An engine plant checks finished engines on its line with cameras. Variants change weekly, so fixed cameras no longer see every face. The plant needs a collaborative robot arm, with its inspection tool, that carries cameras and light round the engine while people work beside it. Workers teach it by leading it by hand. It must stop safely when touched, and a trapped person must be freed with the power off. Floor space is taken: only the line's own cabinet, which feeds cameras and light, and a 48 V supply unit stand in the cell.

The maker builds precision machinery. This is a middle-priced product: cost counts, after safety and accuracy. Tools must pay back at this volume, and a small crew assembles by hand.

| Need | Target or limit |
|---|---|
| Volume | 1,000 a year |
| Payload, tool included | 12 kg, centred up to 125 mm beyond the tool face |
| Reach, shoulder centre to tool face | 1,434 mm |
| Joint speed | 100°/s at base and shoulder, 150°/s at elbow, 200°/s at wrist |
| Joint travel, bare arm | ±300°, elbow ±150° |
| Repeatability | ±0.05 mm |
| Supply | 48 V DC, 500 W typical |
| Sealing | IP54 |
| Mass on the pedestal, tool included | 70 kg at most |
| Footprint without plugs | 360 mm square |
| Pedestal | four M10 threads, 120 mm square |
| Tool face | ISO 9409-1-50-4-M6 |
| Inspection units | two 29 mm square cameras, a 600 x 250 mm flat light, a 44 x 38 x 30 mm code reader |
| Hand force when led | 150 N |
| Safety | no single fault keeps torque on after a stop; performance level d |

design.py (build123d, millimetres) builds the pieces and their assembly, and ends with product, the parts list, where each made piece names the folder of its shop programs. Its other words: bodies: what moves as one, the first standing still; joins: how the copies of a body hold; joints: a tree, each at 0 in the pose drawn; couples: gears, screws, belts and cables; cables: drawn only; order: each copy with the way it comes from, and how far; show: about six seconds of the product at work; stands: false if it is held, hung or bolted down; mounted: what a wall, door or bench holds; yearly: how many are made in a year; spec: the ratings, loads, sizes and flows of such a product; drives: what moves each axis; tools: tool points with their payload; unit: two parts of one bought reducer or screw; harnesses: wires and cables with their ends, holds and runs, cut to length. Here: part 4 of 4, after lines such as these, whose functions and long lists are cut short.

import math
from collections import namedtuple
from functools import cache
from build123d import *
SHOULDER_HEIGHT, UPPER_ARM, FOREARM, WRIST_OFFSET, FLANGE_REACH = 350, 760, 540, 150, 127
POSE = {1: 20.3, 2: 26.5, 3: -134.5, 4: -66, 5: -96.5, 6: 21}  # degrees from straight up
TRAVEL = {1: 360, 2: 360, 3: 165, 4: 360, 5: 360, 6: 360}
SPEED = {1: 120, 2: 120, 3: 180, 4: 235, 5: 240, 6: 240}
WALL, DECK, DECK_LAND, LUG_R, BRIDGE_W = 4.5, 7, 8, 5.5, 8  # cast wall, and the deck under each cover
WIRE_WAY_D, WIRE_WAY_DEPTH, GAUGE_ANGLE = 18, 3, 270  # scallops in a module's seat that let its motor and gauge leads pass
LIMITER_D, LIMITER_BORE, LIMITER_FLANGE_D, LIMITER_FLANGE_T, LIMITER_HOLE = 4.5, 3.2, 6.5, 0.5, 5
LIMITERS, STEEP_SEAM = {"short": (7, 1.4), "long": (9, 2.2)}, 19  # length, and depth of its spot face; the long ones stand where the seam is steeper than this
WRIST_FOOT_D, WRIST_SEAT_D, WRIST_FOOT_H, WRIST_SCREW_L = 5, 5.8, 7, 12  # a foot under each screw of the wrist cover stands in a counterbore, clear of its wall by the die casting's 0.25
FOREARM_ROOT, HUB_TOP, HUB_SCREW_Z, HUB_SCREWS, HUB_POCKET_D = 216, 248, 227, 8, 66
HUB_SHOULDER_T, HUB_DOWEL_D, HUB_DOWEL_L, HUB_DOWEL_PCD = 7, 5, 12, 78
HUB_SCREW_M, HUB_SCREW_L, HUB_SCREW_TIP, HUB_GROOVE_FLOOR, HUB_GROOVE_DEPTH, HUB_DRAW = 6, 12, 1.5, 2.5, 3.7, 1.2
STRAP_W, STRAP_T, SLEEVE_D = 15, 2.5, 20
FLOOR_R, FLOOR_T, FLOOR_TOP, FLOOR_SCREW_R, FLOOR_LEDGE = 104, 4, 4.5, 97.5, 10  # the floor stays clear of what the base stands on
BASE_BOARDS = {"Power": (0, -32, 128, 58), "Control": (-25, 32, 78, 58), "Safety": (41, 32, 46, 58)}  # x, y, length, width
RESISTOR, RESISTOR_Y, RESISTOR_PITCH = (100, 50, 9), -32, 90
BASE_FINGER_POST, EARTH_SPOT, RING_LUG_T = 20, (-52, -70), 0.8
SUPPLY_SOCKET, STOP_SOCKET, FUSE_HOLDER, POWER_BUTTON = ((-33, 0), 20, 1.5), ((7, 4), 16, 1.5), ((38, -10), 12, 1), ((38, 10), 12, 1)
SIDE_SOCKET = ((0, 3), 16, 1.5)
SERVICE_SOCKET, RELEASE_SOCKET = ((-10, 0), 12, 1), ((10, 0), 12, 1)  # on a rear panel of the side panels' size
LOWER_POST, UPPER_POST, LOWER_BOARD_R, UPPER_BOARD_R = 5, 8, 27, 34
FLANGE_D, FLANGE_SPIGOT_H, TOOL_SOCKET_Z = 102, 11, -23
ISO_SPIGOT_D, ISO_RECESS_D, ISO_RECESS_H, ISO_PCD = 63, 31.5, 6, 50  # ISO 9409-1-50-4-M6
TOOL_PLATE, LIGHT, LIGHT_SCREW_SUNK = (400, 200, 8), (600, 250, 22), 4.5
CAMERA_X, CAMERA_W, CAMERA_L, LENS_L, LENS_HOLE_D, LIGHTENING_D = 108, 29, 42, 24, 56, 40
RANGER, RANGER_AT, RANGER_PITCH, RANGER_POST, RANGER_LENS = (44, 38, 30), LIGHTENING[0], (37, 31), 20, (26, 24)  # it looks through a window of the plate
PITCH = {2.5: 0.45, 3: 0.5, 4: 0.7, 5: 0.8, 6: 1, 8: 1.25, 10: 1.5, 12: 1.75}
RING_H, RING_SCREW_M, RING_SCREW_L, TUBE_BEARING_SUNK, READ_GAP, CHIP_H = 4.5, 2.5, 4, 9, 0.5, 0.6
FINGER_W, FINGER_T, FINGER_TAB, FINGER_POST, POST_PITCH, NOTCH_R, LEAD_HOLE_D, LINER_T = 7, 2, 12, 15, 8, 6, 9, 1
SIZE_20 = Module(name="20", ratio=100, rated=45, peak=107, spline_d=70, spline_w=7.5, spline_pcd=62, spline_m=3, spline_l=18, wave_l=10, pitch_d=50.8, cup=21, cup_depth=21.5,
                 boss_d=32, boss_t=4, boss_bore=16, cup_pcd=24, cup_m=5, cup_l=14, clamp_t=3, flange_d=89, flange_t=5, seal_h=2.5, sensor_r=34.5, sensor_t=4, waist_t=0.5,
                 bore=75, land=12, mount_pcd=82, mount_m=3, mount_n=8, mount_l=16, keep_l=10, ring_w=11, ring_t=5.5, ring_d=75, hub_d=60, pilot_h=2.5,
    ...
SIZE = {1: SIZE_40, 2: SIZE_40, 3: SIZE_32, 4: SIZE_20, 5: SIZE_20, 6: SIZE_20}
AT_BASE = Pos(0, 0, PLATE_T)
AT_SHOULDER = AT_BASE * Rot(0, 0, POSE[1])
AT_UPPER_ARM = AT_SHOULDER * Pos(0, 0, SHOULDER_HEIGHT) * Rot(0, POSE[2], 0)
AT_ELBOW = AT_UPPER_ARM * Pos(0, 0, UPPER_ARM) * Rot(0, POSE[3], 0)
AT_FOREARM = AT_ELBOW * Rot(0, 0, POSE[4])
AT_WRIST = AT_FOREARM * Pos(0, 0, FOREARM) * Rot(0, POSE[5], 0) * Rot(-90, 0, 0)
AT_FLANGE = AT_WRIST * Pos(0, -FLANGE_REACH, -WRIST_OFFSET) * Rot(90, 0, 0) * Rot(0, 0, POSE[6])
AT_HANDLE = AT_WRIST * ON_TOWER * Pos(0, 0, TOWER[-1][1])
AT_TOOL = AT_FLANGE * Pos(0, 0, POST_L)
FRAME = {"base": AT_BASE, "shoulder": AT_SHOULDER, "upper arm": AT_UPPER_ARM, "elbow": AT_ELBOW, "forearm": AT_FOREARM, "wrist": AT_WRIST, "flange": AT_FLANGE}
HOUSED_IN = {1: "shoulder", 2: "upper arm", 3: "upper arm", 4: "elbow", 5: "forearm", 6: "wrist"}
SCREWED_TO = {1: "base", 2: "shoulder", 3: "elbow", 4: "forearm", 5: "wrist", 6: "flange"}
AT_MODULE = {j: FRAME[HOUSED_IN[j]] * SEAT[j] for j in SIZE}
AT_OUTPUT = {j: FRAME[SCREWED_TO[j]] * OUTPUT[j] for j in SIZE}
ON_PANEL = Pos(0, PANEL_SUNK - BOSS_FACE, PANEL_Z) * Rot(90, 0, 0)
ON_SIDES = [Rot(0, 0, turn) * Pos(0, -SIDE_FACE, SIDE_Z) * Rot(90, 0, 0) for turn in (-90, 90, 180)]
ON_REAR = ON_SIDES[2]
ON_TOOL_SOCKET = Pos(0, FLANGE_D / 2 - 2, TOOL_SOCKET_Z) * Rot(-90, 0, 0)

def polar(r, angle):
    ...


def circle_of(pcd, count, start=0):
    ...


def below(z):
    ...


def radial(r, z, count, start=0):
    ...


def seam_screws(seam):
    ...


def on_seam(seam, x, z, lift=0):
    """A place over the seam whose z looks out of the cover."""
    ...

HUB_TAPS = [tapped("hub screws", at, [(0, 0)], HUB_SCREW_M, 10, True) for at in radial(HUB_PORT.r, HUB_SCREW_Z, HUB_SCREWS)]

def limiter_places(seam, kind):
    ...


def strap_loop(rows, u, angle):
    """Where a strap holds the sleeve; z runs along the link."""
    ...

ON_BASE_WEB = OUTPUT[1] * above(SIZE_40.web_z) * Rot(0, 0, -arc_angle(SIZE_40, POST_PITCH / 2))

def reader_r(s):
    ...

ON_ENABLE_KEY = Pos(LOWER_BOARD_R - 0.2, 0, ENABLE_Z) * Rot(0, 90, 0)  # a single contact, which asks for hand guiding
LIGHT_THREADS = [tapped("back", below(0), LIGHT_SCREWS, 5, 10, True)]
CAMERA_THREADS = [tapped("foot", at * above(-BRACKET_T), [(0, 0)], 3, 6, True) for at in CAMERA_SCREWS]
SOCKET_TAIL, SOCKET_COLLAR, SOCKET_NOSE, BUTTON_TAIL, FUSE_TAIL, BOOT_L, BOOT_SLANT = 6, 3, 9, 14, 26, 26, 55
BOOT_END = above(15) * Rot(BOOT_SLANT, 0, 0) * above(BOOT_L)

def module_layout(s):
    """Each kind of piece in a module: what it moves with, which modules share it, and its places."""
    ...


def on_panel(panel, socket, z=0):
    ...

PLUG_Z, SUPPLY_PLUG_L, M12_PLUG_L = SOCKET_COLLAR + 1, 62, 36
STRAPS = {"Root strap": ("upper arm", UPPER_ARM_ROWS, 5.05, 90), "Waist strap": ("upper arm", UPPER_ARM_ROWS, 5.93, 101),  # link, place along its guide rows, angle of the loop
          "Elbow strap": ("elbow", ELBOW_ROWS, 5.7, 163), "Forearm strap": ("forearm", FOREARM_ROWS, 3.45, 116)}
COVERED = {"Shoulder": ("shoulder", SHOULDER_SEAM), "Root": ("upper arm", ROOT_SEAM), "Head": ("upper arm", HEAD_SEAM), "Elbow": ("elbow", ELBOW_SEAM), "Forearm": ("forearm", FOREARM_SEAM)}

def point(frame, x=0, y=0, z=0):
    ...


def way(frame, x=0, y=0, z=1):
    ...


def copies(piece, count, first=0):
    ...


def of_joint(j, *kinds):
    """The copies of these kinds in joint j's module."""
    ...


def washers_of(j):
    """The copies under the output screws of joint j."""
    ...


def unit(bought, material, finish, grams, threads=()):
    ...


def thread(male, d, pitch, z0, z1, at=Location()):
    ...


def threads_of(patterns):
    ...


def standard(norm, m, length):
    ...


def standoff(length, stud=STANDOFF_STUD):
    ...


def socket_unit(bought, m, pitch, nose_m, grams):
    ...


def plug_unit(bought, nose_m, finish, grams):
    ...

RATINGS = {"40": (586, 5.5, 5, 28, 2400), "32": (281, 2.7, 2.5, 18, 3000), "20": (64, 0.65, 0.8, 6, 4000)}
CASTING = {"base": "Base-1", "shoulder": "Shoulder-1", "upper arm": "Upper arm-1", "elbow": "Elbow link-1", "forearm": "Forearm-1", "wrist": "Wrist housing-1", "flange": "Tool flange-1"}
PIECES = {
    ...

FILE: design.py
    **{f"{ring} ring screw": standard("ISO4026", RING_SCREW_M, RING_SCREW_L) for ring in ("Motor", "Output")},
    "Lower handle post": standoff(LOWER_POST), "Upper handle post": standoff(UPPER_POST, 5),
    "Lead grommet": unit(f"rubber grommet sleeve for a hole of {LEAD_HOLE_D}", "rubber NBR", "black rubber", 0.2),
    "Foot dowel": {"bought": "ISO2338 8x16"}, "Hub dowel": {"bought": f"ISO2338 {HUB_DOWEL_D}x{HUB_DOWEL_L}"}, "Tool pin": {"bought": "ISO2338 6x12"}, "Foot washer": {"bought": "ISO7089 M12"},
    "Foot bolt": {**standard("ISO4762", 12, 25), "finish": "zinc steel"}, "Light screw": {**standard("ISO4762", 5, 12), "finish": "stainless steel"},
    **{name: standard("ISO4762", m, length) for name, m, length in (
        ("Rear flange screw", 3, 10), ("Handle screw", 3, 10), ("Tool screw", 6, 20), ("Bracket screw", 4, 10),
        ("Earth screw", 3, 4), ("Camera screw", 3, 8), ("Distance sensor screw", 3, 35))},
    **{name: standard("ISO7380", m, length) for name, m, length in (
        ("Resistor screw", 3, 12), ("Board screw", 3, 6), ("Drive screw", 3, 6), ("Handle board screw", 3, 6), ("Panel screw", 3, 12), ("Cover screw", 3, 14),
        ("Wrist cover screw", 2.5, WRIST_SCREW_L), ("Reader screw", 2.5, 4))},
    **{name: standard("ISO10642", m, length) for name, m, length in (("Floor screw", 4, 8), ("Tool plate screw", 5, 16))},
    "Hub screw": unit(f"set screw with cone point, DIN 914 M{HUB_SCREW_M} x {HUB_SCREW_L}", "alloy steel", "blackened steel", 1.7, [thread(True, HUB_SCREW_M, PITCH[HUB_SCREW_M], 0, (HUB_SCREW_M - HUB_SCREW_TIP) / 2 - HUB_SCREW_L)]),
    **{f"Cover sleeve {kind}": unit(f"flanged compression limiter for M3, {LIMITER_D} x {length}", "stainless steel", "stainless steel", round(0.07 * length, 1)) for kind, (length, _) in LIMITERS.items()},
    "Braking resistor": unit("aluminium-clad braking resistor 1.5 ohm, 150 W, 2 kJ a pulse, 100 x 50 x 9, with a thermal cut-out that opens at 120 C", "aluminium", "aluminium", 100),
    "Supply socket": socket_unit("M23 panel socket, 6 poles, 28 A", *SUPPLY_SOCKET[1:], 23, 45),
    # Stop, guard, user and release ports differ in coding or poles, so that no plug fits another's socket.
    "Signal socket": socket_unit("M12 panel socket, 5 poles, B-coded, M16 thread, 60 V, 4 A", *STOP_SOCKET[1:], 12, 16),
    "Guard socket": socket_unit("M12 panel socket, 8 poles, A-coded, M16 thread, 30 V, 2 A", *SIDE_SOCKET[1:], 12, 16),
    "User socket": socket_unit("M12 panel socket, 12 poles, A-coded, M16 thread, 30 V, 1.5 A", *SIDE_SOCKET[1:], 12, 16),
    "Service socket": socket_unit("M12 panel socket, 4 poles, D-coded for Ethernet", *SERVICE_SOCKET[1:], 12, 12),
    "Release socket": socket_unit("M12 panel socket, 5 poles, A-coded, 60 V, 4 A", *RELEASE_SOCKET[1:], 12, 12),
    "Fuse holder": unit("sealed panel fuse holder 5 x 20, 20 A, with a slow 15 A fuse for 125 V DC", "PBT and brass", "black plastic", 10, [thread(True, *FUSE_HOLDER[1:], 0, -SOCKET_TAIL)]),
    "Tool socket": socket_unit("M8 panel socket, 8 poles, 30 V, 1.5 A", 10, 0.75, 8, 7),
    "Supply plug": plug_unit("M23 cable plug, 6 poles, 28 A", 23, "dark grey plastic", 110),
    "Signal plug": plug_unit("M12 cable plug, 5 poles, B-coded", 12, "nickel", 22),
    "Guard plug": plug_unit("M12 cable plug, 8 poles, A-coded, angled", 12, "nickel", 24),
    "Angled plug": plug_unit("M12 cable plug, 12 poles, A-coded, angled", 12, "nickel", 24),
    "Dust cap": plug_unit("M12 sealing cap", 12, "black plastic", 3),
    "Tool socket cap": plug_unit("M8 sealing cap", 8, "nickel", 3),
    "Power button": unit("flat panel push button 12 mm, 24 V, 0.2 A", "stainless steel", "stainless steel", 9, [thread(True, *POWER_BUTTON[1:], 0, -BUTTON_TAIL)]),
    "Flat light": unit("flat LED inspection light 600 x 250 with three sight holes, 24 V", "aluminium and acrylic", "black paint", 2600, threads_of(LIGHT_THREADS)),
    "Camera": unit("industrial camera 29 x 29 x 42 with C-mount lens", "aluminium", "dark grey paint", 150, threads_of(CAMERA_THREADS)),
    "Distance sensor": unit("code reader and range sensor 44 x 38 x 30 with lens, 24 V", "aluminium", "#d5d5d2 paint", 80),
}


def of_cover(cover, piece, places):
    """A cover's own copies of a piece that all covers share."""
    counts = [len(places(seam)) for _, seam in COVERED.values()]
    k = list(COVERED).index(cover)
    return copies(piece, counts[k], sum(counts[:k]))


def cover_screws(cover):
    return of_cover(cover, "Cover screw", seam_screws)


def cover_sleeves(cover):
    return [name for kind in LIMITERS for name in of_cover(cover, f"Cover sleeve {kind}", lambda seam: limiter_places(seam, kind))]


BODIES = {
    "base": ["Base-1"],
    "shoulder": ["Shoulder-1", "Rating plate-1"],
    "upper arm": ["Upper arm-1"],
    "elbow": ["Elbow link-1", "Red ring-1"],
    "forearm": ["Forearm-1", "Roll hub-1", "Screw band-1", *copies("Hub screw", HUB_SCREWS), "Hub dowel-1"],
    "wrist": ["Wrist housing-1", "Wrist gasket-1", "Wrist cover-1", *copies("Wrist cover screw", 4), "Handle shell-1", "Handle plate-1", *copies("Handle screw", 3), "Enabling key-1", *copies("Lower handle post", 3),
              "Lower handle board-1", *copies("Upper handle post", 3), "Upper handle board-1", *copies("Handle board screw", 3), "Light ring-1", "Keypad-1", "Handle cap-1"],
    "flange": ["Tool flange-1", "Tool socket-1", "Tool socket cap-1", "Tool pin-1", "Tool post-1", *copies("Tool screw", 4), "Tool plate-1", *copies("Tool plate screw", 6), "Flat light-1", *copies("Light screw", 12),
               *copies("Camera bracket", 2), *copies("Bracket screw", 4), *copies("Camera", 2), *copies("Camera screw", 4), *copies("Sensor post", 2), "Distance sensor-1", *copies("Distance sensor screw", 2)],
    **{f"J{j} rotor": [] for j in SIZE},
}
for cover, (link, _) in COVERED.items():
    BODIES[link] += [f"{cover} cover-1", f"{cover} gasket-1", *cover_sleeves(cover), *cover_screws(cover)]
for strap, (link, *_) in STRAPS.items():
    PIECES[strap] = unit(f"hook-and-loop cable strap with an eye, {STRAP_W} wide", "polyamide fabric", "black rubber", 8)
    BODIES[link].append(f"{strap}-1")
for j, size in SIZE.items():
    for kind, (moves_with, *_) in module_layout(size).items():
        body = {"case": HOUSED_IN[j], "rotor": f"J{j} rotor", "output": SCREWED_TO[j], "seal": "elbow" if j == 4 else SCREWED_TO[j]}[moves_with]
        BODIES[body] += of_joint(j, kind)
    BODIES[SCREWED_TO[j]] += washers_of(j)

LINKS = list(FRAME)
AXIS = {1: way(AT_SHOULDER), 2: way(AT_UPPER_ARM, 0, 1, 0), 3: way(AT_ELBOW, 0, 1, 0), 4: way(AT_FOREARM), 5: way(AT_FOREARM, 0, 1, 0), 6: way(AT_FLANGE)}


def module_joins(j):
    pairs = (("Stator", "Motor housing", "glue"), ("Rotor", "Motor shaft", "glue"), ("Gauge bridge", "Torque sensor", "glue"), ("Bore liner", "Output shaft", "glue"),
             ("Thermal pad", "Drive mount", "glue"), ("Shaft seal", "Motor housing", "press"), ("Lead grommet", "Rear flange", "press"), ("Tube bearing outer", "Motor shaft", "press"),
             ("Front bearing inner", "Motor shaft", "press"), ("Rear bearing inner", "Motor shaft", "press"), ("Output dowel", "Output bearing inner", "press"))
    return [*([*of_joint(j, a, b), how] for a, b, how in pairs), [*of_joint(j, "Joint seal"), "Red ring-1" if j == 4 else CASTING[SCREWED_TO[j]], "press"]]


def put(names, direction=None, travel=40):
    names = [names] if isinstance(names, str) else names
    return {"put": names, "from": direction, "travel": travel} if direction else {"put": names}


def module_order(j):
    """Builds a module aside, as the group 'J<j> module'. Each ball bearing has one tight ring, and is pressed by that ring.
    The round cup goes into the rigid spline first, in view through the gear flange. The wave generator comes last, on the motor, whose shaft is turned as it slides in."""
    back, front = way(AT_MODULE[j]), way(AT_MODULE[j], z=-1)

    def steps(direction, travel, *kinds):
        return [put(of_joint(j, *kind.split(" + ")), direction, travel) for kind in kinds]

    return [
        {"group": f"J{j} shaft", "steps": [*steps(None, 0, "Motor shaft"), *steps(front, 30, "Front bearing outer + Front bearing inner"),
                                          *steps(back, 90, "Rotor", "Tube bearing outer + Tube bearing inner")]},
        {"group": f"J{j} rear", "steps": [*steps(None, 0, "Rear flange"), *steps(back, 20, "Lead grommet")]},
        {"group": f"J{j} sensor", "steps": [*steps(None, 0, "Torque sensor"), {"put": of_joint(j, "Gauge bridge"), "in_place": "wound"}]},
        {"group": f"J{j} mount", "steps": [*steps(None, 0, "Drive mount"), *steps(front, 50, "Encoder reader", "Reader screw"), *steps(back, 20, "Thermal pad")]},
        {"group": f"J{j} output", "steps": [*steps(None, 0, "Output bearing outer + Output bearing inner"), *steps(front, 20, "Output dowel"),
                                           *steps(back, 160, "Flexspline", "Output shaft", "Cup screw", "Bore liner")]},
        {"group": f"J{j} motor", "steps": [
            *steps(None, 0, "Motor housing"), *steps(back, 70, "Stator", "Preload washer"), put(f"@J{j} shaft", back, 80), put(f"@J{j} rear", back, 50),
            *steps(back, 50, "Rear flange screw", "Rear bearing outer + Rear bearing inner", "Snap ring"), *steps(front, 20, "Shaft seal"),
            *steps(front, 40, "Wave generator", "Wave generator screw")]},
        {"group": f"J{j} module", "steps": [
            *steps(None, 0, "Gear flange"), *steps(front, 40, "Rigid spline"), put(f"@J{j} sensor", front), *steps(front, 70, "Spline screw"),
            put(f"@J{j} output", front, 160), *steps(front, 40, "Keeper screw"), put(f"@J{j} motor", back, 130), *steps(back, 80, "Motor screw"),
            *steps(back, 50, "Brake body + Brake disc", "Brake screw", "Motor encoder ring", "Output encoder ring"),
            *steps(way(AT_MODULE[j], 1, 0, 0), 20, "Motor ring screw"), *steps(way(AT_OUTPUT[j], 1, 0, 0), 20, "Output ring screw"),
            put(f"@J{j} mount", back, 50), *steps(back, 50, "Mount screw", "Drive board", "Finger post", "Cable finger", "Drive screw")]},
    ]


def housed(j):
    """Pushes a module into its link and screws it down."""
    front = way(AT_MODULE[j], z=-1)
    return [put(f"@J{j} module", front, 190), put(of_joint(j, "Module screw"), front)]


def sealed(j):
    return put(of_joint(j, "Joint seal"), way(AT_MODULE[j]), 20)


def bolted(j):
    """Washers, then screws; by hand each washer goes in on its screw."""
    return [put(names, way(AT_MODULE[j], z=-1), 200) for names in (washers_of(j), of_joint(j, "Output screw")) if names]


def covered(cover):
    link, seam = COVERED[cover]
    out = way(FRAME[link], 0, seam.side, 0)
    return [put(f"{cover} gasket-1", out, 90), put(f"{cover} cover-1", out, 90), put(cover_sleeves(cover), out, 70), put(cover_screws(cover), out, 70)]


RISE, SINK, HANDLE_UP, TOOL_OUT, TOOL_IN = [0, 0, 1], [0, 0, -1], way(AT_HANDLE), way(AT_FLANGE), way(AT_FLANGE, z=-1)
ORDER = [
    *[step for j in SIZE for step in module_order(j)],
    {"group": "shoulder", "steps": [put("Shoulder-1"), *housed(1), sealed(2), put("Rating plate-1", way(AT_SHOULDER, 0, -1, 0))]},
    {"group": "upper arm", "steps": [put("Upper arm-1"), *housed(2), *housed(3)]},
    {"group": "elbow", "steps": [put("Elbow link-1"), sealed(3), *housed(4), put("Red ring-1", AXIS[4]), put(of_joint(4, "Joint seal"), AXIS[4]), put("Roll hub-1", AXIS[4]), *bolted(4)]},
    {"group": "forearm", "steps": [put("Forearm-1"), put("Hub dowel-1", way(AT_FOREARM, z=-1), 50), *housed(5)]},
    {"group": "wrist", "steps": [put("Wrist housing-1"), sealed(5)]},
    {"group": "flange", "steps": [put("Tool flange-1"), sealed(6), *[put(name, way(AT_FLANGE * ON_TOOL_SOCKET)) for name in ("Tool socket-1", "Tool socket cap-1")]]},
    {"group": "handle", "steps": [put("Wrist cover-1"), put("Handle shell-1", HANDLE_UP), put("Handle plate-1", HANDLE_UP), put(copies("Handle screw", 3), way(AT_HANDLE, z=-1), 150),
                                  {"put": ["Enabling key-1"], "path": [[15 * v for v in way(AT_HANDLE * ON_ENABLE_KEY, z=-1)], [40 * v for v in HANDLE_UP]]},
                                  *[put(names, HANDLE_UP) for names in (copies("Lower handle post", 3), "Lower handle board-1", copies("Upper handle post", 3), "Upper handle board-1",
                                                                        copies("Handle board screw", 3), "Keypad-1", "Light ring-1", "Handle cap-1")]]},
    {"group": "controller", "steps": [put("Base floor-1"), *[put(names, RISE, 70) for names in (
        "Braking resistor-1", copies("Resistor screw", 2), copies("Board post", 12), [f"{name} board-1" for name in BASE_BOARDS], copies("Board screw", 12), "Earth screw-1")]]},
    {"group": "front panel", "steps": [put("Front panel-1"), put(["Supply socket-1", "Signal socket-1", "Fuse holder-1", "Power button-1"], way(ON_PANEL))]},
    {"group": "side panel 3", "steps": [put("Rear panel-1"), put("Service socket-1", way(ON_REAR)), put("Release socket-1", way(ON_REAR))]},
    *[{"group": f"side panel {k}", "steps": [put(f"Side panel-{k}"), put(socket, way(ON_SIDES[k - 1]))]} for k, socket in ((1, "User socket-1"), (2, "Guard socket-1"))],
    *[{"group": f"camera {k + 1}", "steps": [put(f"Camera bracket-{k + 1}"), put(f"Camera-{k + 1}", way(AT_TOOL, 0, 1, 0)), put(copies("Camera screw", 2, 2 * k), way(AT_TOOL, 0, -1, 0), 60)]} for k in range(2)],
    put("Base-1"), sealed(1), put("@shoulder", RISE, 60), *bolted(1),
    *[put(names, SINK, 100) for names in (copies("Trunk post", 2), "Cable finger large-4", copies("Board screw", 2, 12))],
    put("@upper arm", way(AT_MODULE[2]), 60), *bolted(2),
    put("@elbow", AXIS[3], 60), *bolted(3),
    put("@forearm", AXIS[4], 60), *[put(f"Hub screw-{k}", way(AT_FOREARM * tap.at)) for k, tap in enumerate(HUB_TAPS, 1)],
    put("@wrist", way(AT_MODULE[5], z=-1), 50), *bolted(5), *housed(6), put("@flange", TOOL_OUT, 50), *bolted(6),
    put("@controller", SINK, 80), put(copies("Floor screw", 6), SINK),
    put("Front gasket-1", way(ON_PANEL)), put("@front panel", way(ON_PANEL)), put(copies("Panel screw", 5), way(ON_PANEL)),
    *[step for k, side in enumerate(ON_SIDES, 1) for step in (put(f"Side gasket-{k}", way(side)), put(f"@side panel {k}", way(side)), put(copies("Panel screw", 4, 4 * k + 1), way(side)))],
    put("Wrist gasket-1", HANDLE_UP, 120), put("@handle", HANDLE_UP, 120), put(copies("Wrist cover screw", 4), HANDLE_UP, 180),
    *[step for cover in COVERED for step in covered(cover)],
    {"put": ["Screw band-1"], "in_place": "wound"},
    {"group": "adapter", "steps": [put("Adapter plate-1"), put(copies("Foot dowel", 2), RISE)]},
    put("@adapter", SINK), *[put(name, RISE, 120) for name in copies("Foot washer", 4) + copies("Foot bolt", 4)],
    put(["Supply plug-1", "Signal plug-1"], way(ON_PANEL)), put(copies("Dust cap", 2), way(ON_REAR)), *[put(name, way(side)) for name, side in zip(("Angled plug-1", "Guard plug-1"), ON_SIDES)],

    *[put(names, TOOL_OUT, 130) for names in ("Tool pin-1", "Tool post-1", copies("Tool screw", 4), "Tool plate-1", copies("Tool plate screw", 6), "Flat light-1")],
    *[put(names, TOOL_IN, 70) for names in (*copies("Light screw", 12), "@camera 1", "@camera 2", copies("Bracket screw", 4), copies("Sensor post", 2), "Distance sensor-1", copies("Distance sensor screw", 2))],
    *[{"put": [f"{strap}-1"], "in_place": "wound"} for strap in STRAPS],
]

# ================================================================ electrics
# The sockets of each board, J1 first: the middle of the body, the way its pins run, and their nets.
Socket = namedtuple("Socket", "at turn nets")
BUS, GAUGE_NETS = ["CANH", "CANL", "STO1", "STO2"], ["+3V3_M", "GAUGE_P", "GAUGE_N", "GND", "GAUGE_TEMP"]
ENCODER_NETS = ["+3V3", "GND", "ROTOR_CLK", "ROTOR_DATA", "GND", "JOINT_CLK", "JOINT_DATA", "+3V3_M"]
RELEASE = [f"RELEASE{k}" for k in (1, 2, 3, 4)]  # at the base: J1, J2, J3 and the wrist. Each drive takes the first line; the large ones hand the others on, moved up by one
CONTROL_LINK, SAFETY_LINK = ["+24V_IO", "GND", "+5V", "GND", "CANH", "CANL", "BUS_SENSE", "ARM_ON", "ARM_AMPS", "ARM_OK"], ["+24V", "GND", "STO1", "STO2", "CANH", "CANL"]
MONITOR_LINK, KEY_LINK = ["ENABLE1", "ENABLE2", "HALT1", "HALT2", "GND"], ["GND", "KEY1", "KEY2", "KEY3", "GREEN", "RED"]


def trunk_nets(pairs, release=(), fused=()):
    """The two rows of a trunk socket: 48 V in the first, its return in the second. A thinner trunk goes on from the three fused contacts at their start."""
    signals = [*BUS[:2], *release, *BUS[2:]] + [""] * ((len(release) + len(fused)) % 2)
    half = math.ceil(len(signals) / 2)
    return [*fused[:1], *["+48V"] * pairs, *signals[:half], *fused[1:], *["GND"] * pairs, *signals[half:]]


def drive_sockets(r, motor_r, trunk_r, trunk_angle, phases, nets_in, nets_out):
    places = {"in": (trunk_r, trunk_angle, nets_in), "out": (trunk_r, 360 - trunk_angle, nets_out), "motor": (motor_r, 0, list(phases)),
              "encoder": (r + 2, 124, ENCODER_NETS), "brake": (r + 1, 208, ["+48V_BRAKE", "BRAKE"]), "gauge": (r + 1, 239, GAUGE_NETS)}
    return {name: Socket(polar(radius, angle), angle + 90, nets) for name, (radius, angle, nets) in places.items()}


DRIVE_SOCKETS = {"large": drive_sockets(30, 37, 33, 69, "UUVVWW" * 2, trunk_nets(6, RELEASE), trunk_nets(6, RELEASE[1:], ["+48V_OUT"] * 3)),
                 "small": drive_sockets(20, 22.5, 23, 64, "UVW", trunk_nets(3, RELEASE[:1]), trunk_nets(3, RELEASE[:1], ["+48V_HANDLE"] + ["+48V_OUT"] * 2))}
SOCKETS = {
    "Power": {"supply": Socket((-48, 7), 90, ["GND", "GND", "+48V_FUSED", "+48V_FUSED"]), "trunk": Socket((2, 22.5), 0, trunk_nets(6, RELEASE)),
              "resistor": Socket((55, 4), 90, ["DUMP", "DUMP", "+48V", "+48V"]), "control": Socket((-28, 23), 0, CONTROL_LINK), "safety": Socket((38, 23), 0, SAFETY_LINK),
              "cut-out": Socket((58, -11), 90, ["CUT_OUT", "GND"]), "release": Socket((-56, -11), 90, [*RELEASE, "GND"])},
    "Control": {"power": Socket((-3, -23), 0, CONTROL_LINK), "safety": Socket((33, 8), 90, MONITOR_LINK), "network": Socket((33, -13), 90, ["TX+", "RX+", "TX-", "RX-"]),
                "user": Socket((-34, -8), 90, ["+24V_IO", "GND", "IN1", "IN2", "OUT1", "OUT2"]), "button": Socket((11, -24), 0, ["BUTTON", "GND"])},
    "Safety": {"power": Socket((-3, -23), 0, SAFETY_LINK), "control": Socket((-18, 8), 90, MONITOR_LINK), "stop": Socket((-18, -12), 90, ["TEST1", "STOP1", "TEST2", "STOP2", "RESTART"]),
               "guard": Socket((18, -8), 90, ["TEST1", "GUARD1", "TEST2", "GUARD2", "TEST1", "HOLD1", "TEST2", "HOLD2"])},
    "Lower handle": {"trunk": Socket((0, -6), 0, trunk_nets(1)), "tool": Socket((0, 2), 0, ["+24V", "GND", "IN1", "IN2", "OUT1", "OUT2", "RS485_A", "RS485_B"]),
                     "keys": Socket((-7, -13), 180, KEY_LINK)},
    "Upper handle": {"keys": Socket((7, -13), 0, KEY_LINK)},
}
# Supply rails
#   48 V, 15 A, and 36 A for a second (J2 and J3 raising 12 kg at full reach and speed): supply socket > T15A fuse in the front panel > two 20 A contacts a pole > solid-state switch on the
#   power board > trunks 1 to 3, six contacts a pole > 10 A slow fuse in J3 > trunks 4 and 5, three a pole > 5 A slow fuse in J5 > trunk 6, two a pole > 1.5 A fuse in J6 > handle.
#   The controller plans each move within this power. Each brake has a 0.5 A fuse.
#   The windings carry 28 A rms (J1, J2), 18 A (J3) and 6 A at rated torque, and 49, 41 and 14 A for the second of a peak.
#   From the power board, each by its own current-limited converter: 24 V for the safety board, 24 V and 1 A for the user socket, 12 V for the chopper and the control board's 5 V.
#   On each drive: 3.3 V for each of its two processors by a converter of its own, and 12 V for the gates from STO1. 24 V, 0.6 A for the tool: lower handle board.
# Each joint: motor > three half bridges, brake > low-side switch, motor encoder and phase currents > drive processor, output encoder, torque gauges and their thermistor > monitor processor.
# The trunks carry 48 V, the bus, two channels of safe torque off and the brake release lines through the lined hollow shafts, as loose fine wires.
# A full turn twists them by 1620 deg/m in J1 and 1810 in J2, where they bear 2200, and by 2700 in J5, where they bear 3100.
# Stop and restart buttons (front socket), guard and three-position enabling switch (right socket) are read with test pulses by the safety board's two processors.
# Each joint's two processors report to them in frames with their own count and check sum, so that motor angle is checked against output angle, and current against gauges.
# On a stop they let the drives brake for 0.5 s, then drop both relays until a restart; each stop contact also drops its relay by itself, after about 1 s.
# Either relay alone takes the torque from all six drives and applies their brakes.
# A pinned person is freed with the arm switched off: 48 V from a hand-held battery box on a line of the rear release socket opens that joint's brake, past all processors, relays and bus fuses.
# A joint that falls faster than about a quarter of its top speed charges the bus through its motor, which closes the brake again.
# What the motors feed back, up to 1.9 kW, goes into the braking resistor on the base's floor. After 1 kJ, over 150 W for long, or if its cut-out opens, the solid-state switch latches off. There is no fan.
COLOURS = {"+": "red", "GND": "black", "PE": "green-yellow", "U": "yellow", "V": "green", "W": "blue", "CANH": "white", "CANL": "blue", "STO": "orange"}
SIGNAL, TRUNK_SIGNAL, FINE, TOOL_WIRES = ("AWG26 PTFE", 0.05), ("AWG26 flex", 0.45), ("AWG30 PTFE", 0.02), (("AWG28 silicone", 0.6), ("AWG28 silicone", 0.1))
SUPPLY_WIRE = ("AWG16 silicone", 7.5)
# Free lengths from plug to tie to plug.
LEAD_CUT = {"40": dict(motor=[99], encoder=[60], brake=[68], gauge=[80, 95]), "32": dict(motor=[100], encoder=[60], brake=[70], gauge=[68, 90]),
            "20": dict(motor=[82], encoder=[55], brake=[65], gauge=[40, 80])}
CUT = {**{f"J{j} {name}": lengths for j, size in SIZE.items() for name, lengths in LEAD_CUT[size.name].items()},
       "Trunk 1": [280, 246, 55], "Trunk 2": [75, 345, 52], "Trunk 3": [133, 600, 90], "Trunk 4": [53, 315, 33], "Trunk 5": [42, 410, 70], "Trunk 6": [42, 225, 49],
       "Handle trunk": [205], "Tool lead": [30, 150, 70], "Tool link": [185], "Key link": [50], "Resistor lead": [85], "Control link": [32], "Safety link": [32], "Monitor link": [30],
       "Cut-out lead": [80], "Fuse link": [105], "Supply lead": [200, 68, 110], "Earth lead": [280], "Stop lead": [280], "Button lead": [270], "User lead": [270], "Guard lead": [270],
       "Network lead": [270], "Release lead": [290]}


def plug(board, sockets, name, **more):
    return {"board": board, "ref": f"J{list(sockets).index(name) + 1}", **more}, sockets[name].nets


def drive_plug(j, name, **more):
    return plug(*of_joint(j, "Drive board"), DRIVE_SOCKETS[SIZE[j].tail], name, **more)


def board_plug(board, name, **more):
    return plug(f"{board} board-1", SOCKETS[board], name, **more)


def terminals(copy, by, face, spots, nets):
    """Leads or solder cups of a bought unit, whose wires leave along the z of a face."""
    pins = {str(k): point(face, *spot) for k, spot in enumerate(spots, 1)}
    return {"on": copy, "by": by, "at": point(face), "out": way(face), "pins": pins}, nets


def in_row(count, pitch):
    return [(0, pitch * (k - (count - 1) / 2)) for k in range(count)]


def tie(copy, frame, at, along):
    return {"tie": copy, "at": point(frame, *at), "along": way(frame, *along)}


def led(frame, *points):
    """Guide points in a frame."""
    return [p if isinstance(p, dict) else point(frame, *p) for p in points]


def round_axis(frame, *points):
    """Points given by radius, angle and height."""
    return [point(frame, *polar(r, angle), z) for r, angle, z in points]


def wire(net, start, end, size, amps):
    gauge, insulation = size.split()
    colour = next((colour for prefix, colour in COLOURS.items() if net.startswith(prefix)), "grey")
    return [net, start, end, f"{gauge} {colour} {insulation}", amps]


def harness(name, after, start, route, end, power=SIGNAL, signal=SIGNAL, cover=None, covered_to="b"):
    """One run between two ends, past ties and guide points. Pins of the same net are wired in turn."""
    (a, a_nets), (b, b_nets), lengths, holds, wires = start, end, iter(CUT[name]), {}, []
    via, free = ["a", next(lengths)], dict(enumerate(b_nets, 1))
    for place in route:
        if isinstance(place, dict):
            holds[f"hold {len(holds) + 1}"] = place
        via += [f"hold {len(holds)}", next(lengths)] if isinstance(place, dict) else [place]
    for pin, net in enumerate(a_nets, 1):
        near, _, far = net.partition(">")
        mate = next((k for k, other in free.items() if other == (far or near)), None)
        if net and mate:
            heavy = net.startswith(("+", "GND", "DUMP")) or net in "UVW"
            wires.append(wire(">".join(dict.fromkeys((near, free.pop(mate)))), f"a.{pin}", f"b.{mate}", *(power if heavy else signal)))
    via.append("b")
    covered, bare = via[:via.index(covered_to) + 1], via[via.index(covered_to):]
    runs = [{"via": covered, **({"cover": cover} if cover else {})}] + [{"via": bare}] * (len(bare) > 1)
    return {"name": name, "after": after, "ends": {"a": a, "b": b}, "holds": holds, "runs": runs, "wires": wires}


def module_leads(j):
    """Motor, encoder, brake and gauges, each through its notch in the drive board. What lies outside the case runs in the wire ways of the module's seat."""
    s, frame, after = SIZE[j], AT_MODULE[j], of_joint(j, "Drive screw")[-1]
    large, notch, top, amps = s.tail == "large", s.board_r - NOTCH_R / 2, s.top_z, RATINGS[s.name][3]

    def lead(name, kind, face, spots, route, *sizes, **more):
        end = drive_plug(j, name, fitted_in_place=True)
        return harness(f"J{j} {name}", after, terminals(*of_joint(j, kind), "lead", frame * face, spots, end[1]), route, end, *sizes, **more)

    dab = {"by": "glue", "on": of_joint(j, "Motor housing")[0], "at": point(frame, *polar(s.motor_r + 1, GAUGE_ANGLE), s.rear_z - 3), "along": way(frame)}
    return [
        lead("motor", "Stator", Pos(s.lead_r - 1, 0, s.rear_z - 1), circle_of(5.4, 9) + circle_of(2, 3) if large else circle_of(2.4, 3),
             round_axis(frame, (s.lead_r, 0, s.brake_z + 4), *(((49, 0, top), (54, 0, top + 22), (45, 0, top + 31)) if large else ((35, 0, top), (36, 0, top + 17), (29, 0, top + 24)))),
             ("AWG18 PTFE", amps / 4) if large else ("AWG20 silicone", amps)),
        lead("encoder", "Encoder reader", radial(reader_r(s) - 1, s.reader_z - 1.2, 1, 120)[0], in_row(8, 0.9),
             round_axis(frame, (notch - 6, 120, s.reader_z - 1), (notch, 120, top - 2), (notch, 120, top + 9), (notch - 8, 120, top + 15)), FINE, FINE),
        lead("brake", "Brake body", radial(s.brake_d / 2, s.brake_z + s.brake_h - 4, 1, 237)[0], in_row(2, 1.5),
             round_axis(frame, (notch, 237, top - 8), (notch, 237, top + 3), (notch - 5, 226, top + 15)), ("AWG26 PTFE", 0.15), ("AWG26 PTFE", 0.15)),
        lead("gauge", "Gauge bridge", Rot(0, 0, GAUGE_ANGLE) * Pos(s.case_r + 0.45, 0, s.cup + 1), in_row(5, 0.8),
             [dab, *round_axis(frame, (s.motor_r + 1.5, GAUGE_ANGLE, s.mount_z + 1), (notch, 246, top - 10), (notch, 243, top), (notch - 1, 244, top + 9), (notch - 8, 244, top + 14))],
             FINE, FINE, cover="twisted"),
    ]


def finger_back_tie(j, x):
    """Holds a second bundle on the back of a joint's cable finger."""
    s = SIZE[j]
    return tie(*of_joint(j, "Cable finger"), AT_MODULE[j], (x, 0, s.top_z + FINGER_POST + FINGER_T + s.finger_r - 0.7), (-1 if j == 1 else 1, 0, 0))


def finger_tie(j):
    s = SIZE[j]
    return tie(*of_joint(j, "Cable finger"), AT_MODULE[j], (-0.6, 0, s.top_z + 10), (0, 0, 1))


def hollow_shaft(j):
    """From the board's end to the output's."""
    return led(AT_MODULE[j], (0, 0, SIZE[j].reader_z), (0, 0, SIZE[j].tube_z))


def arch(j, socket):
    """From the cable finger over to a trunk socket."""
    s = SIZE[j]
    x, y = DRIVE_SOCKETS[s.tail][socket].at
    return led(AT_MODULE[j], (x / 2, y / 2, s.top_z + (31 if s.tail == "large" else 28)))


def bridge_tie(cover, x, lift, toward):
    link, seam = COVERED[cover]
    return tie(CASTING[link], FRAME[link], tuple(on_seam(seam, x, seam.bridge, lift).position), (toward, 0, 0))


def onward(j):
    """The plug that hands the bus on from joint j, by its fused contacts where a thinner trunk follows."""
    end, nets = drive_plug(j, "out")
    supply = {3: "+48V_OUT", 5: "+48V_OUT", 6: "+48V_HANDLE"}.get(j, "+48V")
    lines = dict(zip(RELEASE[1:5 - j], RELEASE)) if j < 4 else {RELEASE[0]: RELEASE[0]}
    onto = {supply: "+48V", **lines, **{net: net for net in ("GND", *BUS)}}
    return end, [f"{net}>{onto[net]}" if net in onto and nets[:k].count(net) < nets.count(supply) else "" for k, net in enumerate(nets)]


def trunk(j, route, size, amps, **more):
    """Brings the bus from the drive before to that of joint j; amps: in all the wires of a pole."""
    after = "Board screw-14" if j == 1 else of_joint(3 if j == 4 else j, "Output screw")[-1]
    start = onward(j - 1) if j > 1 else board_plug("Power", "trunk")
    each = round(amps / sum(net.startswith("GND") for net in start[1]), 1)
    return harness(f"Trunk {j}", after, start, route, drive_plug(j, "in", fitted_in_place=True), (size, each), TRUNK_SIGNAL, **more)


def tool_pair(mate, side, **more):
    """One half of the plug pair that lies in the wrist cover's tower, and is joined with the cover lifted clear."""
    return {"by": "Micro-Fit 2x4", "mates": mate, "body": "wrist", "at": point(AT_MODULE[6], 0, -6, SIZE_20.top_z + 41), "out": way(AT_MODULE[6], side, 0, 0),
            "row": way(AT_MODULE[6], 0, 1, 0), **more}, TOOL_NETS


def panel_lead(name, board, socket, route, copy, panel, fitting, *sizes, tail=SOCKET_TAIL, cover="braid"):
    start = board_plug(board, socket)
    cups = terminals(copy, "solder", on_panel(panel, fitting) * below(-tail), circle_of(fitting[1] / 2, len(start[1])), start[1])
    return harness(name, "Earth screw-1", start, led(AT_BASE, *route), cups, *sizes, cover=cover)


def supply_cups(side, net):
    """One pole of the supply socket."""
    return terminals("Supply socket-1", "solder", on_panel(ON_PANEL, SUPPLY_SOCKET) * Pos(5 * side, 0) * below(-SOCKET_TAIL), in_row(2, 5), [net] * 2)


def fuse_tab(face, net):
    return terminals("Fuse holder-1", "solder", on_panel(ON_PANEL, FUSE_HOLDER) * face, in_row(2, 3), [net] * 2)


def supply_lead(loop, fork, to_socket, to_fuse):
    """From the power board to a fork, and on to the socket's return and the fuse holder's side tab."""
    (board, nets), (first, second, third) = board_plug("Power", "supply"), CUT["Supply lead"]
    ends = {"a": board, "socket": supply_cups(-1, "GND")[0], "fuse": fuse_tab(radial(5.3, 6 - FUSE_TAIL, 1, 180)[0], "+48V_FUSED")[0]}
    return {"name": "Supply lead", "after": "Earth screw-1", "ends": ends, "holds": {"fork": {"at": point(AT_BASE, *fork), "along": way(AT_BASE, 1, -1, 0)}},
            "runs": [["a", first, *led(AT_BASE, *loop), "fork"], ["fork", second, *led(AT_BASE, *to_socket), "socket"], ["fork", third, *led(AT_BASE, *to_fuse), "fuse"]],
            "wires": [wire(net, f"a.{k + 1}", f"{'socket' if net == 'GND' else 'fuse'}.{k % 2 + 1}", *SUPPLY_WIRE) for k, net in enumerate(nets)]}


def resistor_leads(y, socket, pitch):
    nets = SOCKETS["Power"][socket].nets
    return terminals("Braking resistor-1", "lead", AT_BASE * Pos(RESISTOR[0] / 2, RESISTOR_Y + y, FLOOR_TOP + RESISTOR[2] / 2) * Rot(0, 90, 0), in_row(len(nets), pitch), nets)


def board_link(name, a, b, route, *sizes):
    return harness(name, "Earth screw-1", board_plug(a, b.lower()), led(AT_BASE, *route), board_plug(b, a.lower()), *sizes)


def cell_cable(name, socket, plug_copy, by, kind, d, amps, tail, length, route, heading, cover):
    """A ready-made cable from a plug on the base into the cell."""
    *guides, last = route
    ends = {"a": {"on": socket, "drawn": plug_copy, "by": by, "at": point(tail), "out": way(tail)}, "b": {"by": "open", "at": last, "out": [-v for v in heading]}}
    return {"name": name, "ends": ends, "runs": [{"via": ["a", length, *guides, "b"], **({"cover": cover} if cover else {})}], "cables": [{"kind": kind, "d": d, "from": "a", "to": "b", "amps": amps}]}


EARTH_LUG = {"on": "Earth screw-1", "by": "ring M3", "at": point(AT_BASE, *EARTH_SPOT, FLOOR_TOP), "out": way(AT_BASE, 4, -1, 0), "row": RISE}
TOOL_NETS = SOCKETS["Lower handle"]["tool"].nets
HARNESSES = [
    *[lead for j in SIZE for lead in module_leads(j)],
    # The first stretch of trunk 1 and every panel lead is a service loop: the floor comes 200 mm out of its seat, where a hand reaches all plugs and the earth screw.
    trunk(1, [*led(AT_BASE, (0, -16, 54), (22, -42, 64), (56, -24, 66), (58, 20, 64), (28, 48, 58), (0, 38, 46), (0, 12, 42)), tie("Cable finger large-4", AT_BASE * ON_BASE_WEB, (-1, 0, -BASE_FINGER_POST - 8), RISE),
              *hollow_shaft(1)[::-1], finger_tie(1), *arch(1, "in")], "AWG22 flex", 15, cover="braid", covered_to="hold 1"),
    trunk(2, [*led(AT_SHOULDER, (8, -22, 306), (-10, -8, 299)), finger_back_tie(1, -30),
              *led(AT_SHOULDER, (-54, -5, 315), (-27, -28, 344), (0, -65, SHOULDER_HEIGHT)), *hollow_shaft(2)[::-1], finger_tie(2), *arch(2, "in")], "AWG22 flex", 15),
    trunk(3, [*led(AT_UPPER_ARM, (20, -277, 15), (24, -270, 48), (22, -257, 97)), bridge_tie("Root", 4, 4.5, -1),
              *led(AT_UPPER_ARM, (-18, -243, 145), (-12, -228, 195), (0, -207, 320), (-6, -195, 540), (-19, -217, 643)),
              bridge_tie("Head", -2, 4.5, 1), *led(AT_UPPER_ARM, (16, -232, 690), (17, -244, 720))], "AWG22 flex", 15, cover="braid"),
    trunk(4, [*arch(3, "out"), finger_tie(3), *hollow_shaft(3), *led(AT_ELBOW, (0, -30, 0), (-20, 12, 20), (-27, 23, 46)), bridge_tie("Elbow", -12, -DECK - 3, 1)], "AWG22 flex", 10),
    trunk(5, [*arch(4, "out"), finger_tie(4), *hollow_shaft(4), *led(AT_FOREARM, (0, 0, 300), (8, 5, 400), (17, 21, 456)), bridge_tie("Forearm", 4, 3, -1),
              *led(AT_FOREARM, (-9, 30, 488), (-7, 42, 509))], "AWG22 flex", 8),
    trunk(6, [*arch(5, "out"), finger_tie(5), *hollow_shaft(5), *led(AT_WRIST, (0, 5, -107), (2, 20, -109)),
              *led(AT_MODULE[6], (-16, 30, 114), (-31, 13, 123), finger_back_tie(6, -20), (-6, 8, 129), (3, 15, 133))], "AWG26 silicone", 4),
    # Handle trunk and tool link lie coiled in the tower, so that the wrist cover lifts clear of the J6 drive before they are parted.
    harness("Handle trunk", "Lower handle board-1", onward(6),
            round_axis(AT_MODULE[6], (24, 300, 131), (30, 340, 137), (31, 30, 140), (31, 80, 144), (31, 130, 150), (30, 180, 154), (26, 230, 155), (14, 270, 156), (4, 90, 166)),
            board_plug("Lower handle", "trunk"), ("AWG24 silicone", 0.5), cover="braid"),
    harness("Tool lead", "Tool socket-1", terminals("Tool socket-1", "lead", AT_FLANGE * ON_TOOL_SOCKET * below(-SOCKET_TAIL), circle_of(3.6, 8), TOOL_NETS),
            [{"by": "glue", "on": "Tool flange-1", "at": point(AT_FLANGE, 0, 14, TOOL_SOCKET_Z + 1.2), "along": way(AT_FLANGE, 0, -1, 0)},
             *hollow_shaft(6)[::-1], finger_tie(6), *led(AT_MODULE[6], (0, -2, 124), (-12, -12, 131), (-25, -9, 137))], tool_pair("Tool link.a", -1, fitted_in_place=True), *TOOL_WIRES),
    harness("Tool link", "Lower handle board-1", tool_pair("Tool lead.b", 1),
            round_axis(AT_MODULE[6], (26, 0, 147), (24, 50, 150), (23, 100, 152), (22, 150, 154), (20, 200, 156), (19, 250, 152), (18, 310, 154), (10, 0, 160), (2, 270, 170)),
            board_plug("Lower handle", "tool"), *TOOL_WIRES),
    harness("Key link", "Upper handle board-1", board_plug("Lower handle", "keys"), led(AT_HANDLE, (-7, 5, 25), (0, 12, 25), (7, 5, 25)), board_plug("Upper handle", "keys"), FINE, FINE),
    harness("Resistor lead", "Earth screw-1", resistor_leads(8, "resistor", 3), led(AT_BASE, (69, -24, 16), (74, -26, 42), (64, -28, 54)), board_plug("Power", "resistor"), ("AWG18 silicone", 5)),
    harness("Cut-out lead", "Earth screw-1", resistor_leads(-11, "cut-out", 2), led(AT_BASE, (69, -43, 14), (72, -43, 30), (64, -43, 38)), board_plug("Power", "cut-out")),
    board_link("Control link", "Power", "Control", [(-28, 0, 38)], ("AWG26 PTFE", 0.5)),
    board_link("Safety link", "Power", "Safety", [(38, 0, 38)], ("AWG26 PTFE", 0.2)),
    board_link("Monitor link", "Control", "Safety", [(15, 40, 38)]),
    harness("Fuse link", "Fuse holder-1", supply_cups(1, "+48V_IN"), led(AT_BASE, (-18, -118, 26), (8, -103, 18), (30, -104, 22)), fuse_tab(below(-FUSE_TAIL), "+48V_IN"), SUPPLY_WIRE),
    supply_lead([(-54, -22, 66), (-80, -14, 68), (-100, -22, 48), (-88, -38, 28), (-72, -58, 34)], (-56, -82, 38), [(-40, -108, 36)], [(-20, -104, 36), (10, -126, 26)]),
    harness("Earth lead", "Earth screw-1", (EARTH_LUG, ["PE"]), led(AT_BASE, (-16, -79, 10), (24, -78, 22), (52, -74, 32), (60, -90, 36), (40, -98, 34), (4, -92, 28), (-26, -100, 26), (-33, -120, 32)),
            terminals("Supply socket-1", "solder", on_panel(ON_PANEL, SUPPLY_SOCKET) * below(-SOCKET_TAIL), [(0, 0)], ["PE"]), signal=("AWG16 silicone", 0)),
    panel_lead("Stop lead", "Safety", "stop", [(25, 8, 46), (38, -30, 50), (52, -68, 52), (42, -94, 58), (14, -98, 52), (7, -122, 40)], "Signal socket-1", ON_PANEL, STOP_SOCKET),
    panel_lead("Button lead", "Control", "button", [(-18, -2, 46), (-26, -40, 54), (-28, -72, 62), (0, -82, 68), (30, -102, 66), (38, -120, 48)], "Power button-1", ON_PANEL, POWER_BUTTON, tail=BUTTON_TAIL),
    panel_lead("User lead", "Control", "user", [(-58, 32, 46), (-52, 64, 54), (-66, 76, 40), (-78, 54, 22), (-84, 26, 18), (-96, 12, 30), (-112, 2, 39)], "User socket-1", ON_SIDES[0], SIDE_SOCKET, ("AWG26 PTFE", 0.4)),
    panel_lead("Guard lead", "Safety", "guard", [(60, 32, 46), (56, 64, 54), (66, 76, 40), (78, 54, 22), (84, 26, 18), (96, 12, 30), (112, 2, 39)], "Guard socket-1", ON_SIDES[1], SIDE_SOCKET),
    panel_lead("Network lead", "Control", "network", [(2, 24, 38), (-16, 48, 36), (-10, 72, 24), (26, 74, 16), (46, 88, 24), (30, 102, 34), (12, 114, 36)], "Service socket-1", ON_REAR, SERVICE_SOCKET, cover="twisted"),
    panel_lead("Release lead", "Power", "release", [(-50, -44, 48), (-34, -28, 60), (-36, 10, 62), (-40, 56, 64), (-34, 92, 52), (-12, 112, 38)], "Release socket-1", ON_REAR, RELEASE_SOCKET,
               ("AWG24 PTFE", 0.45), ("AWG24 PTFE", 0.45)),
    cell_cable("Supply cable", "Supply socket-1", "Supply plug-1", "M23 6", "yellow 5x2.5 power cable", 13, 15, on_panel(ON_PANEL, SUPPLY_SOCKET, PLUG_Z + SUPPLY_PLUG_L), 175,
               [[-31, -258, 38], [-26, -295, -5], [-20, -312, -70]], SINK, None),
    cell_cable("Stop cable", "Signal socket-1", "Signal plug-1", "M12 5", "black 5x0.34 sensor cable", 5, 0.1, on_panel(ON_PANEL, STOP_SOCKET, PLUG_Z + M12_PLUG_L), 150,
               [[7, -212, 40], [7, -222, 0], [9, -226, -70]], SINK, None),
    cell_cable("User cable", "User socket-1", "Angled plug-1", "M12 12", "grey 12x0.14 sensor cable", 6, 0.4, on_panel(ON_SIDES[0], SIDE_SOCKET, PLUG_Z) * BOOT_END, 365,
               [[-202, -15, -5], [-205, -70, -48], [-130, -150, -62], [0, -170, -60]], (1, 0, 0), "conduit 10"),
    cell_cable("Guard cable", "Guard socket-1", "Guard plug-1", "M12 8", "grey 8x0.25 sensor cable", 6, 0.1, on_panel(ON_SIDES[1], SIDE_SOCKET, PLUG_Z) * BOOT_END, 335,
               [[186, -20, -10], [160, -85, -50], [80, -150, -52], [-30, -170, -60]], (-1, 0, 0), "conduit 10"),
]


def dress(d, finish, *stretches):
    """A sleeve through points on several links; each stretch is a link and its points, on the flange in the tool's frame."""
    places = [(link, Vector(point(AT_TOOL if link == "flange" else FRAME[link], *p))) for link, *points in stretches for p in points]
    ahead, behind = places[1:] + places[-1:], places[:1] + places[:-1]
    return {"d": d, "finish": finish, "through": [[link, list(at), way(Location(), *(after - before))] for (link, at), (_, after), (_, before) in zip(places, ahead, behind)]}


# The inspection tool's dress pack, strapped on outside: cameras, light and sensor are fed from the cell's cabinet, which is left out.
EYES = {strap: strap_loop(*place).origin for strap, (_, *place) in STRAPS.items()}
CAMERA_BACK = -(LENS_L + CAMERA_L + 8)
CABLES = [
    dress(20, "black rubber", ("base", (200, -95, -95), (230, -95, -13), (248, -95, 98), (253, -95, 220), (245, -95, 325)), ("upper arm", EYES["Root strap"], EYES["Waist strap"], (73, -179, 460), (74, -120, 690)),
          ("elbow", (10, -30, -108), (84, -24, -66), (88, -34, 21), (58, -42, 95), EYES["Elbow strap"]), ("forearm", (63, -15, 260), (62, -18, 344), EYES["Forearm strap"]),
          ("wrist", (-36, 58, -80), (40, 46, -110), (91, -18, -125)), ("flange", (114, -14, -140), (CAMERA_X, 0, CAMERA_BACK))),
    dress(16, "black rubber", ("flange", (108, 0, -105), (70, 40, -70), (0, 62, -45), (-85, 62, -50), (-122, 32, -85), (-CAMERA_X, 4, -102), (-CAMERA_X, 0, CAMERA_BACK))),
    dress(18, "black rubber", ("flange", (0, 62, -45), (70, 92, -25), (150, 120, -10), (230, 122, -4), (290, 116, -3))),
    dress(4, "grey plastic", ("flange", (290, 116, -3), (322, 90, 4), (336, 45, 14), (322, 8, 19), (LIGHT[0] / 2, 0, 19))),
    dress(6, "black rubber", ("flange", (100, 0, -100), (50, -22, -62), (-40, -36, -58), (-92, -50, -42), (RANGER_AT[0] + RANGER[0] / 2, RANGER_AT[1], -RANGER_POST - RANGER[2] / 2))),
]

product = {
    "name": "Six-axis collaborative arm, 12 kg",
    "yearly": 1000,
    "pieces": PIECES,
    "bodies": BODIES,
    # Dowels are m6 in H7. The modules' screws are grade 12.9, their washers 300 HV; screws and studs in metal are set with thread locker,
    # and the faces round each gear's grease room, the sockets' threads and the rim of the base floor with sealant
    # The handle is bonded shut, and is changed as one piece by its three screws.
    "joins": [*[join for j in SIZE for join in module_joins(j)],
              ["Red ring-1", "Elbow link-1", "glue"], ["Screw band-1", "Forearm-1", "glue"], ["Rating plate-1", "Shoulder-1", "glue"],
              ["Light ring-1", "Handle shell-1", "glue"], ["Handle cap-1", "Light ring-1", "glue"], ["Enabling key-1", "Handle shell-1", "press"],
              ["Tool pin-1", "Tool flange-1", "press"], ["Hub dowel-1", "Forearm-1", "press"], *[[dowel, "Adapter plate-1", "press"] for dowel in copies("Foot dowel", 2)],
              *[[f"{strap}-1", CASTING[link], "tie"] for strap, (link, *_) in STRAPS.items()]],
    # No joint has a stop: the controller keeps the links off each other, the base and the tool.
    "joints": [*[{"name": f"J{j}", "type": "hinge", "on": LINKS[j - 1], "moves": LINKS[j], "at": point(AT_MODULE[j], z=-SIZE[j].ring_w / 2), "axis": AXIS[j],
                  "range": [-TRAVEL[j] - POSE[j], TRAVEL[j] - POSE[j]]} for j in SIZE],
               *[{"name": f"J{j} rotor", "type": "hinge", "on": HOUSED_IN[j], "moves": f"J{j} rotor", "at": point(AT_MODULE[j], z=SIZE[j].stack_z), "axis": AXIS[j]} for j in SIZE]],
    "couples": [{"follows": f"J{j} rotor", "drive": f"J{j}", "ratio": SIZE[j].ratio * (1 if HOUSED_IN[j] == LINKS[j] else -1),
                 "between": of_joint(j, "Wave generator", "Rigid spline" if HOUSED_IN[j] == LINKS[j] else "Flexspline"), "unit": True} for j in SIZE],
    # Rated: motor torque x ratio x 0.7. Peak: the gear's limit at start and stop.
    "drives": [{"joint": f"J{j}", "by": of_joint(j, "Stator", "Rotor"), "rated": SIZE[j].rated, "peak": SIZE[j].peak, "speed": SPEED[j], "brake": True} for j in SIZE],
    "tools": [{"on": "Tool flange-1", "at": point(AT_FLANGE), "payload_kg": 12}],  # the inspection tool is part of these 12 kg
    "harnesses": HARNESSES,
    "cables": CABLES,
    "order": ORDER,
    "show": [{"move": {"J1": -25, "J2": -14, "J3": 12, "J4": -4, "J5": 24, "J6": 8}, "seconds": 1.3},
             {"move": {"J1": -50, "J2": -42, "J3": 62, "J4": 66, "J5": 5, "J6": -185}, "seconds": 1.8},
             {"move": {"J1": -15, "J2": -58, "J3": 84, "J4": 66, "J5": -1, "J6": 180}, "seconds": 2},
             {"move": {f"J{j}": 0 for j in SIZE}, "seconds": 1.6}],
    "stands": False,
    "mounted": ["Adapter plate-1"],
    "spec": {"grams": 58700, "volts": 48, "watts": 500, "ip": 54, "mates": [["Tool flange-1", f"PCD {ISO_PCD}"]]},
}
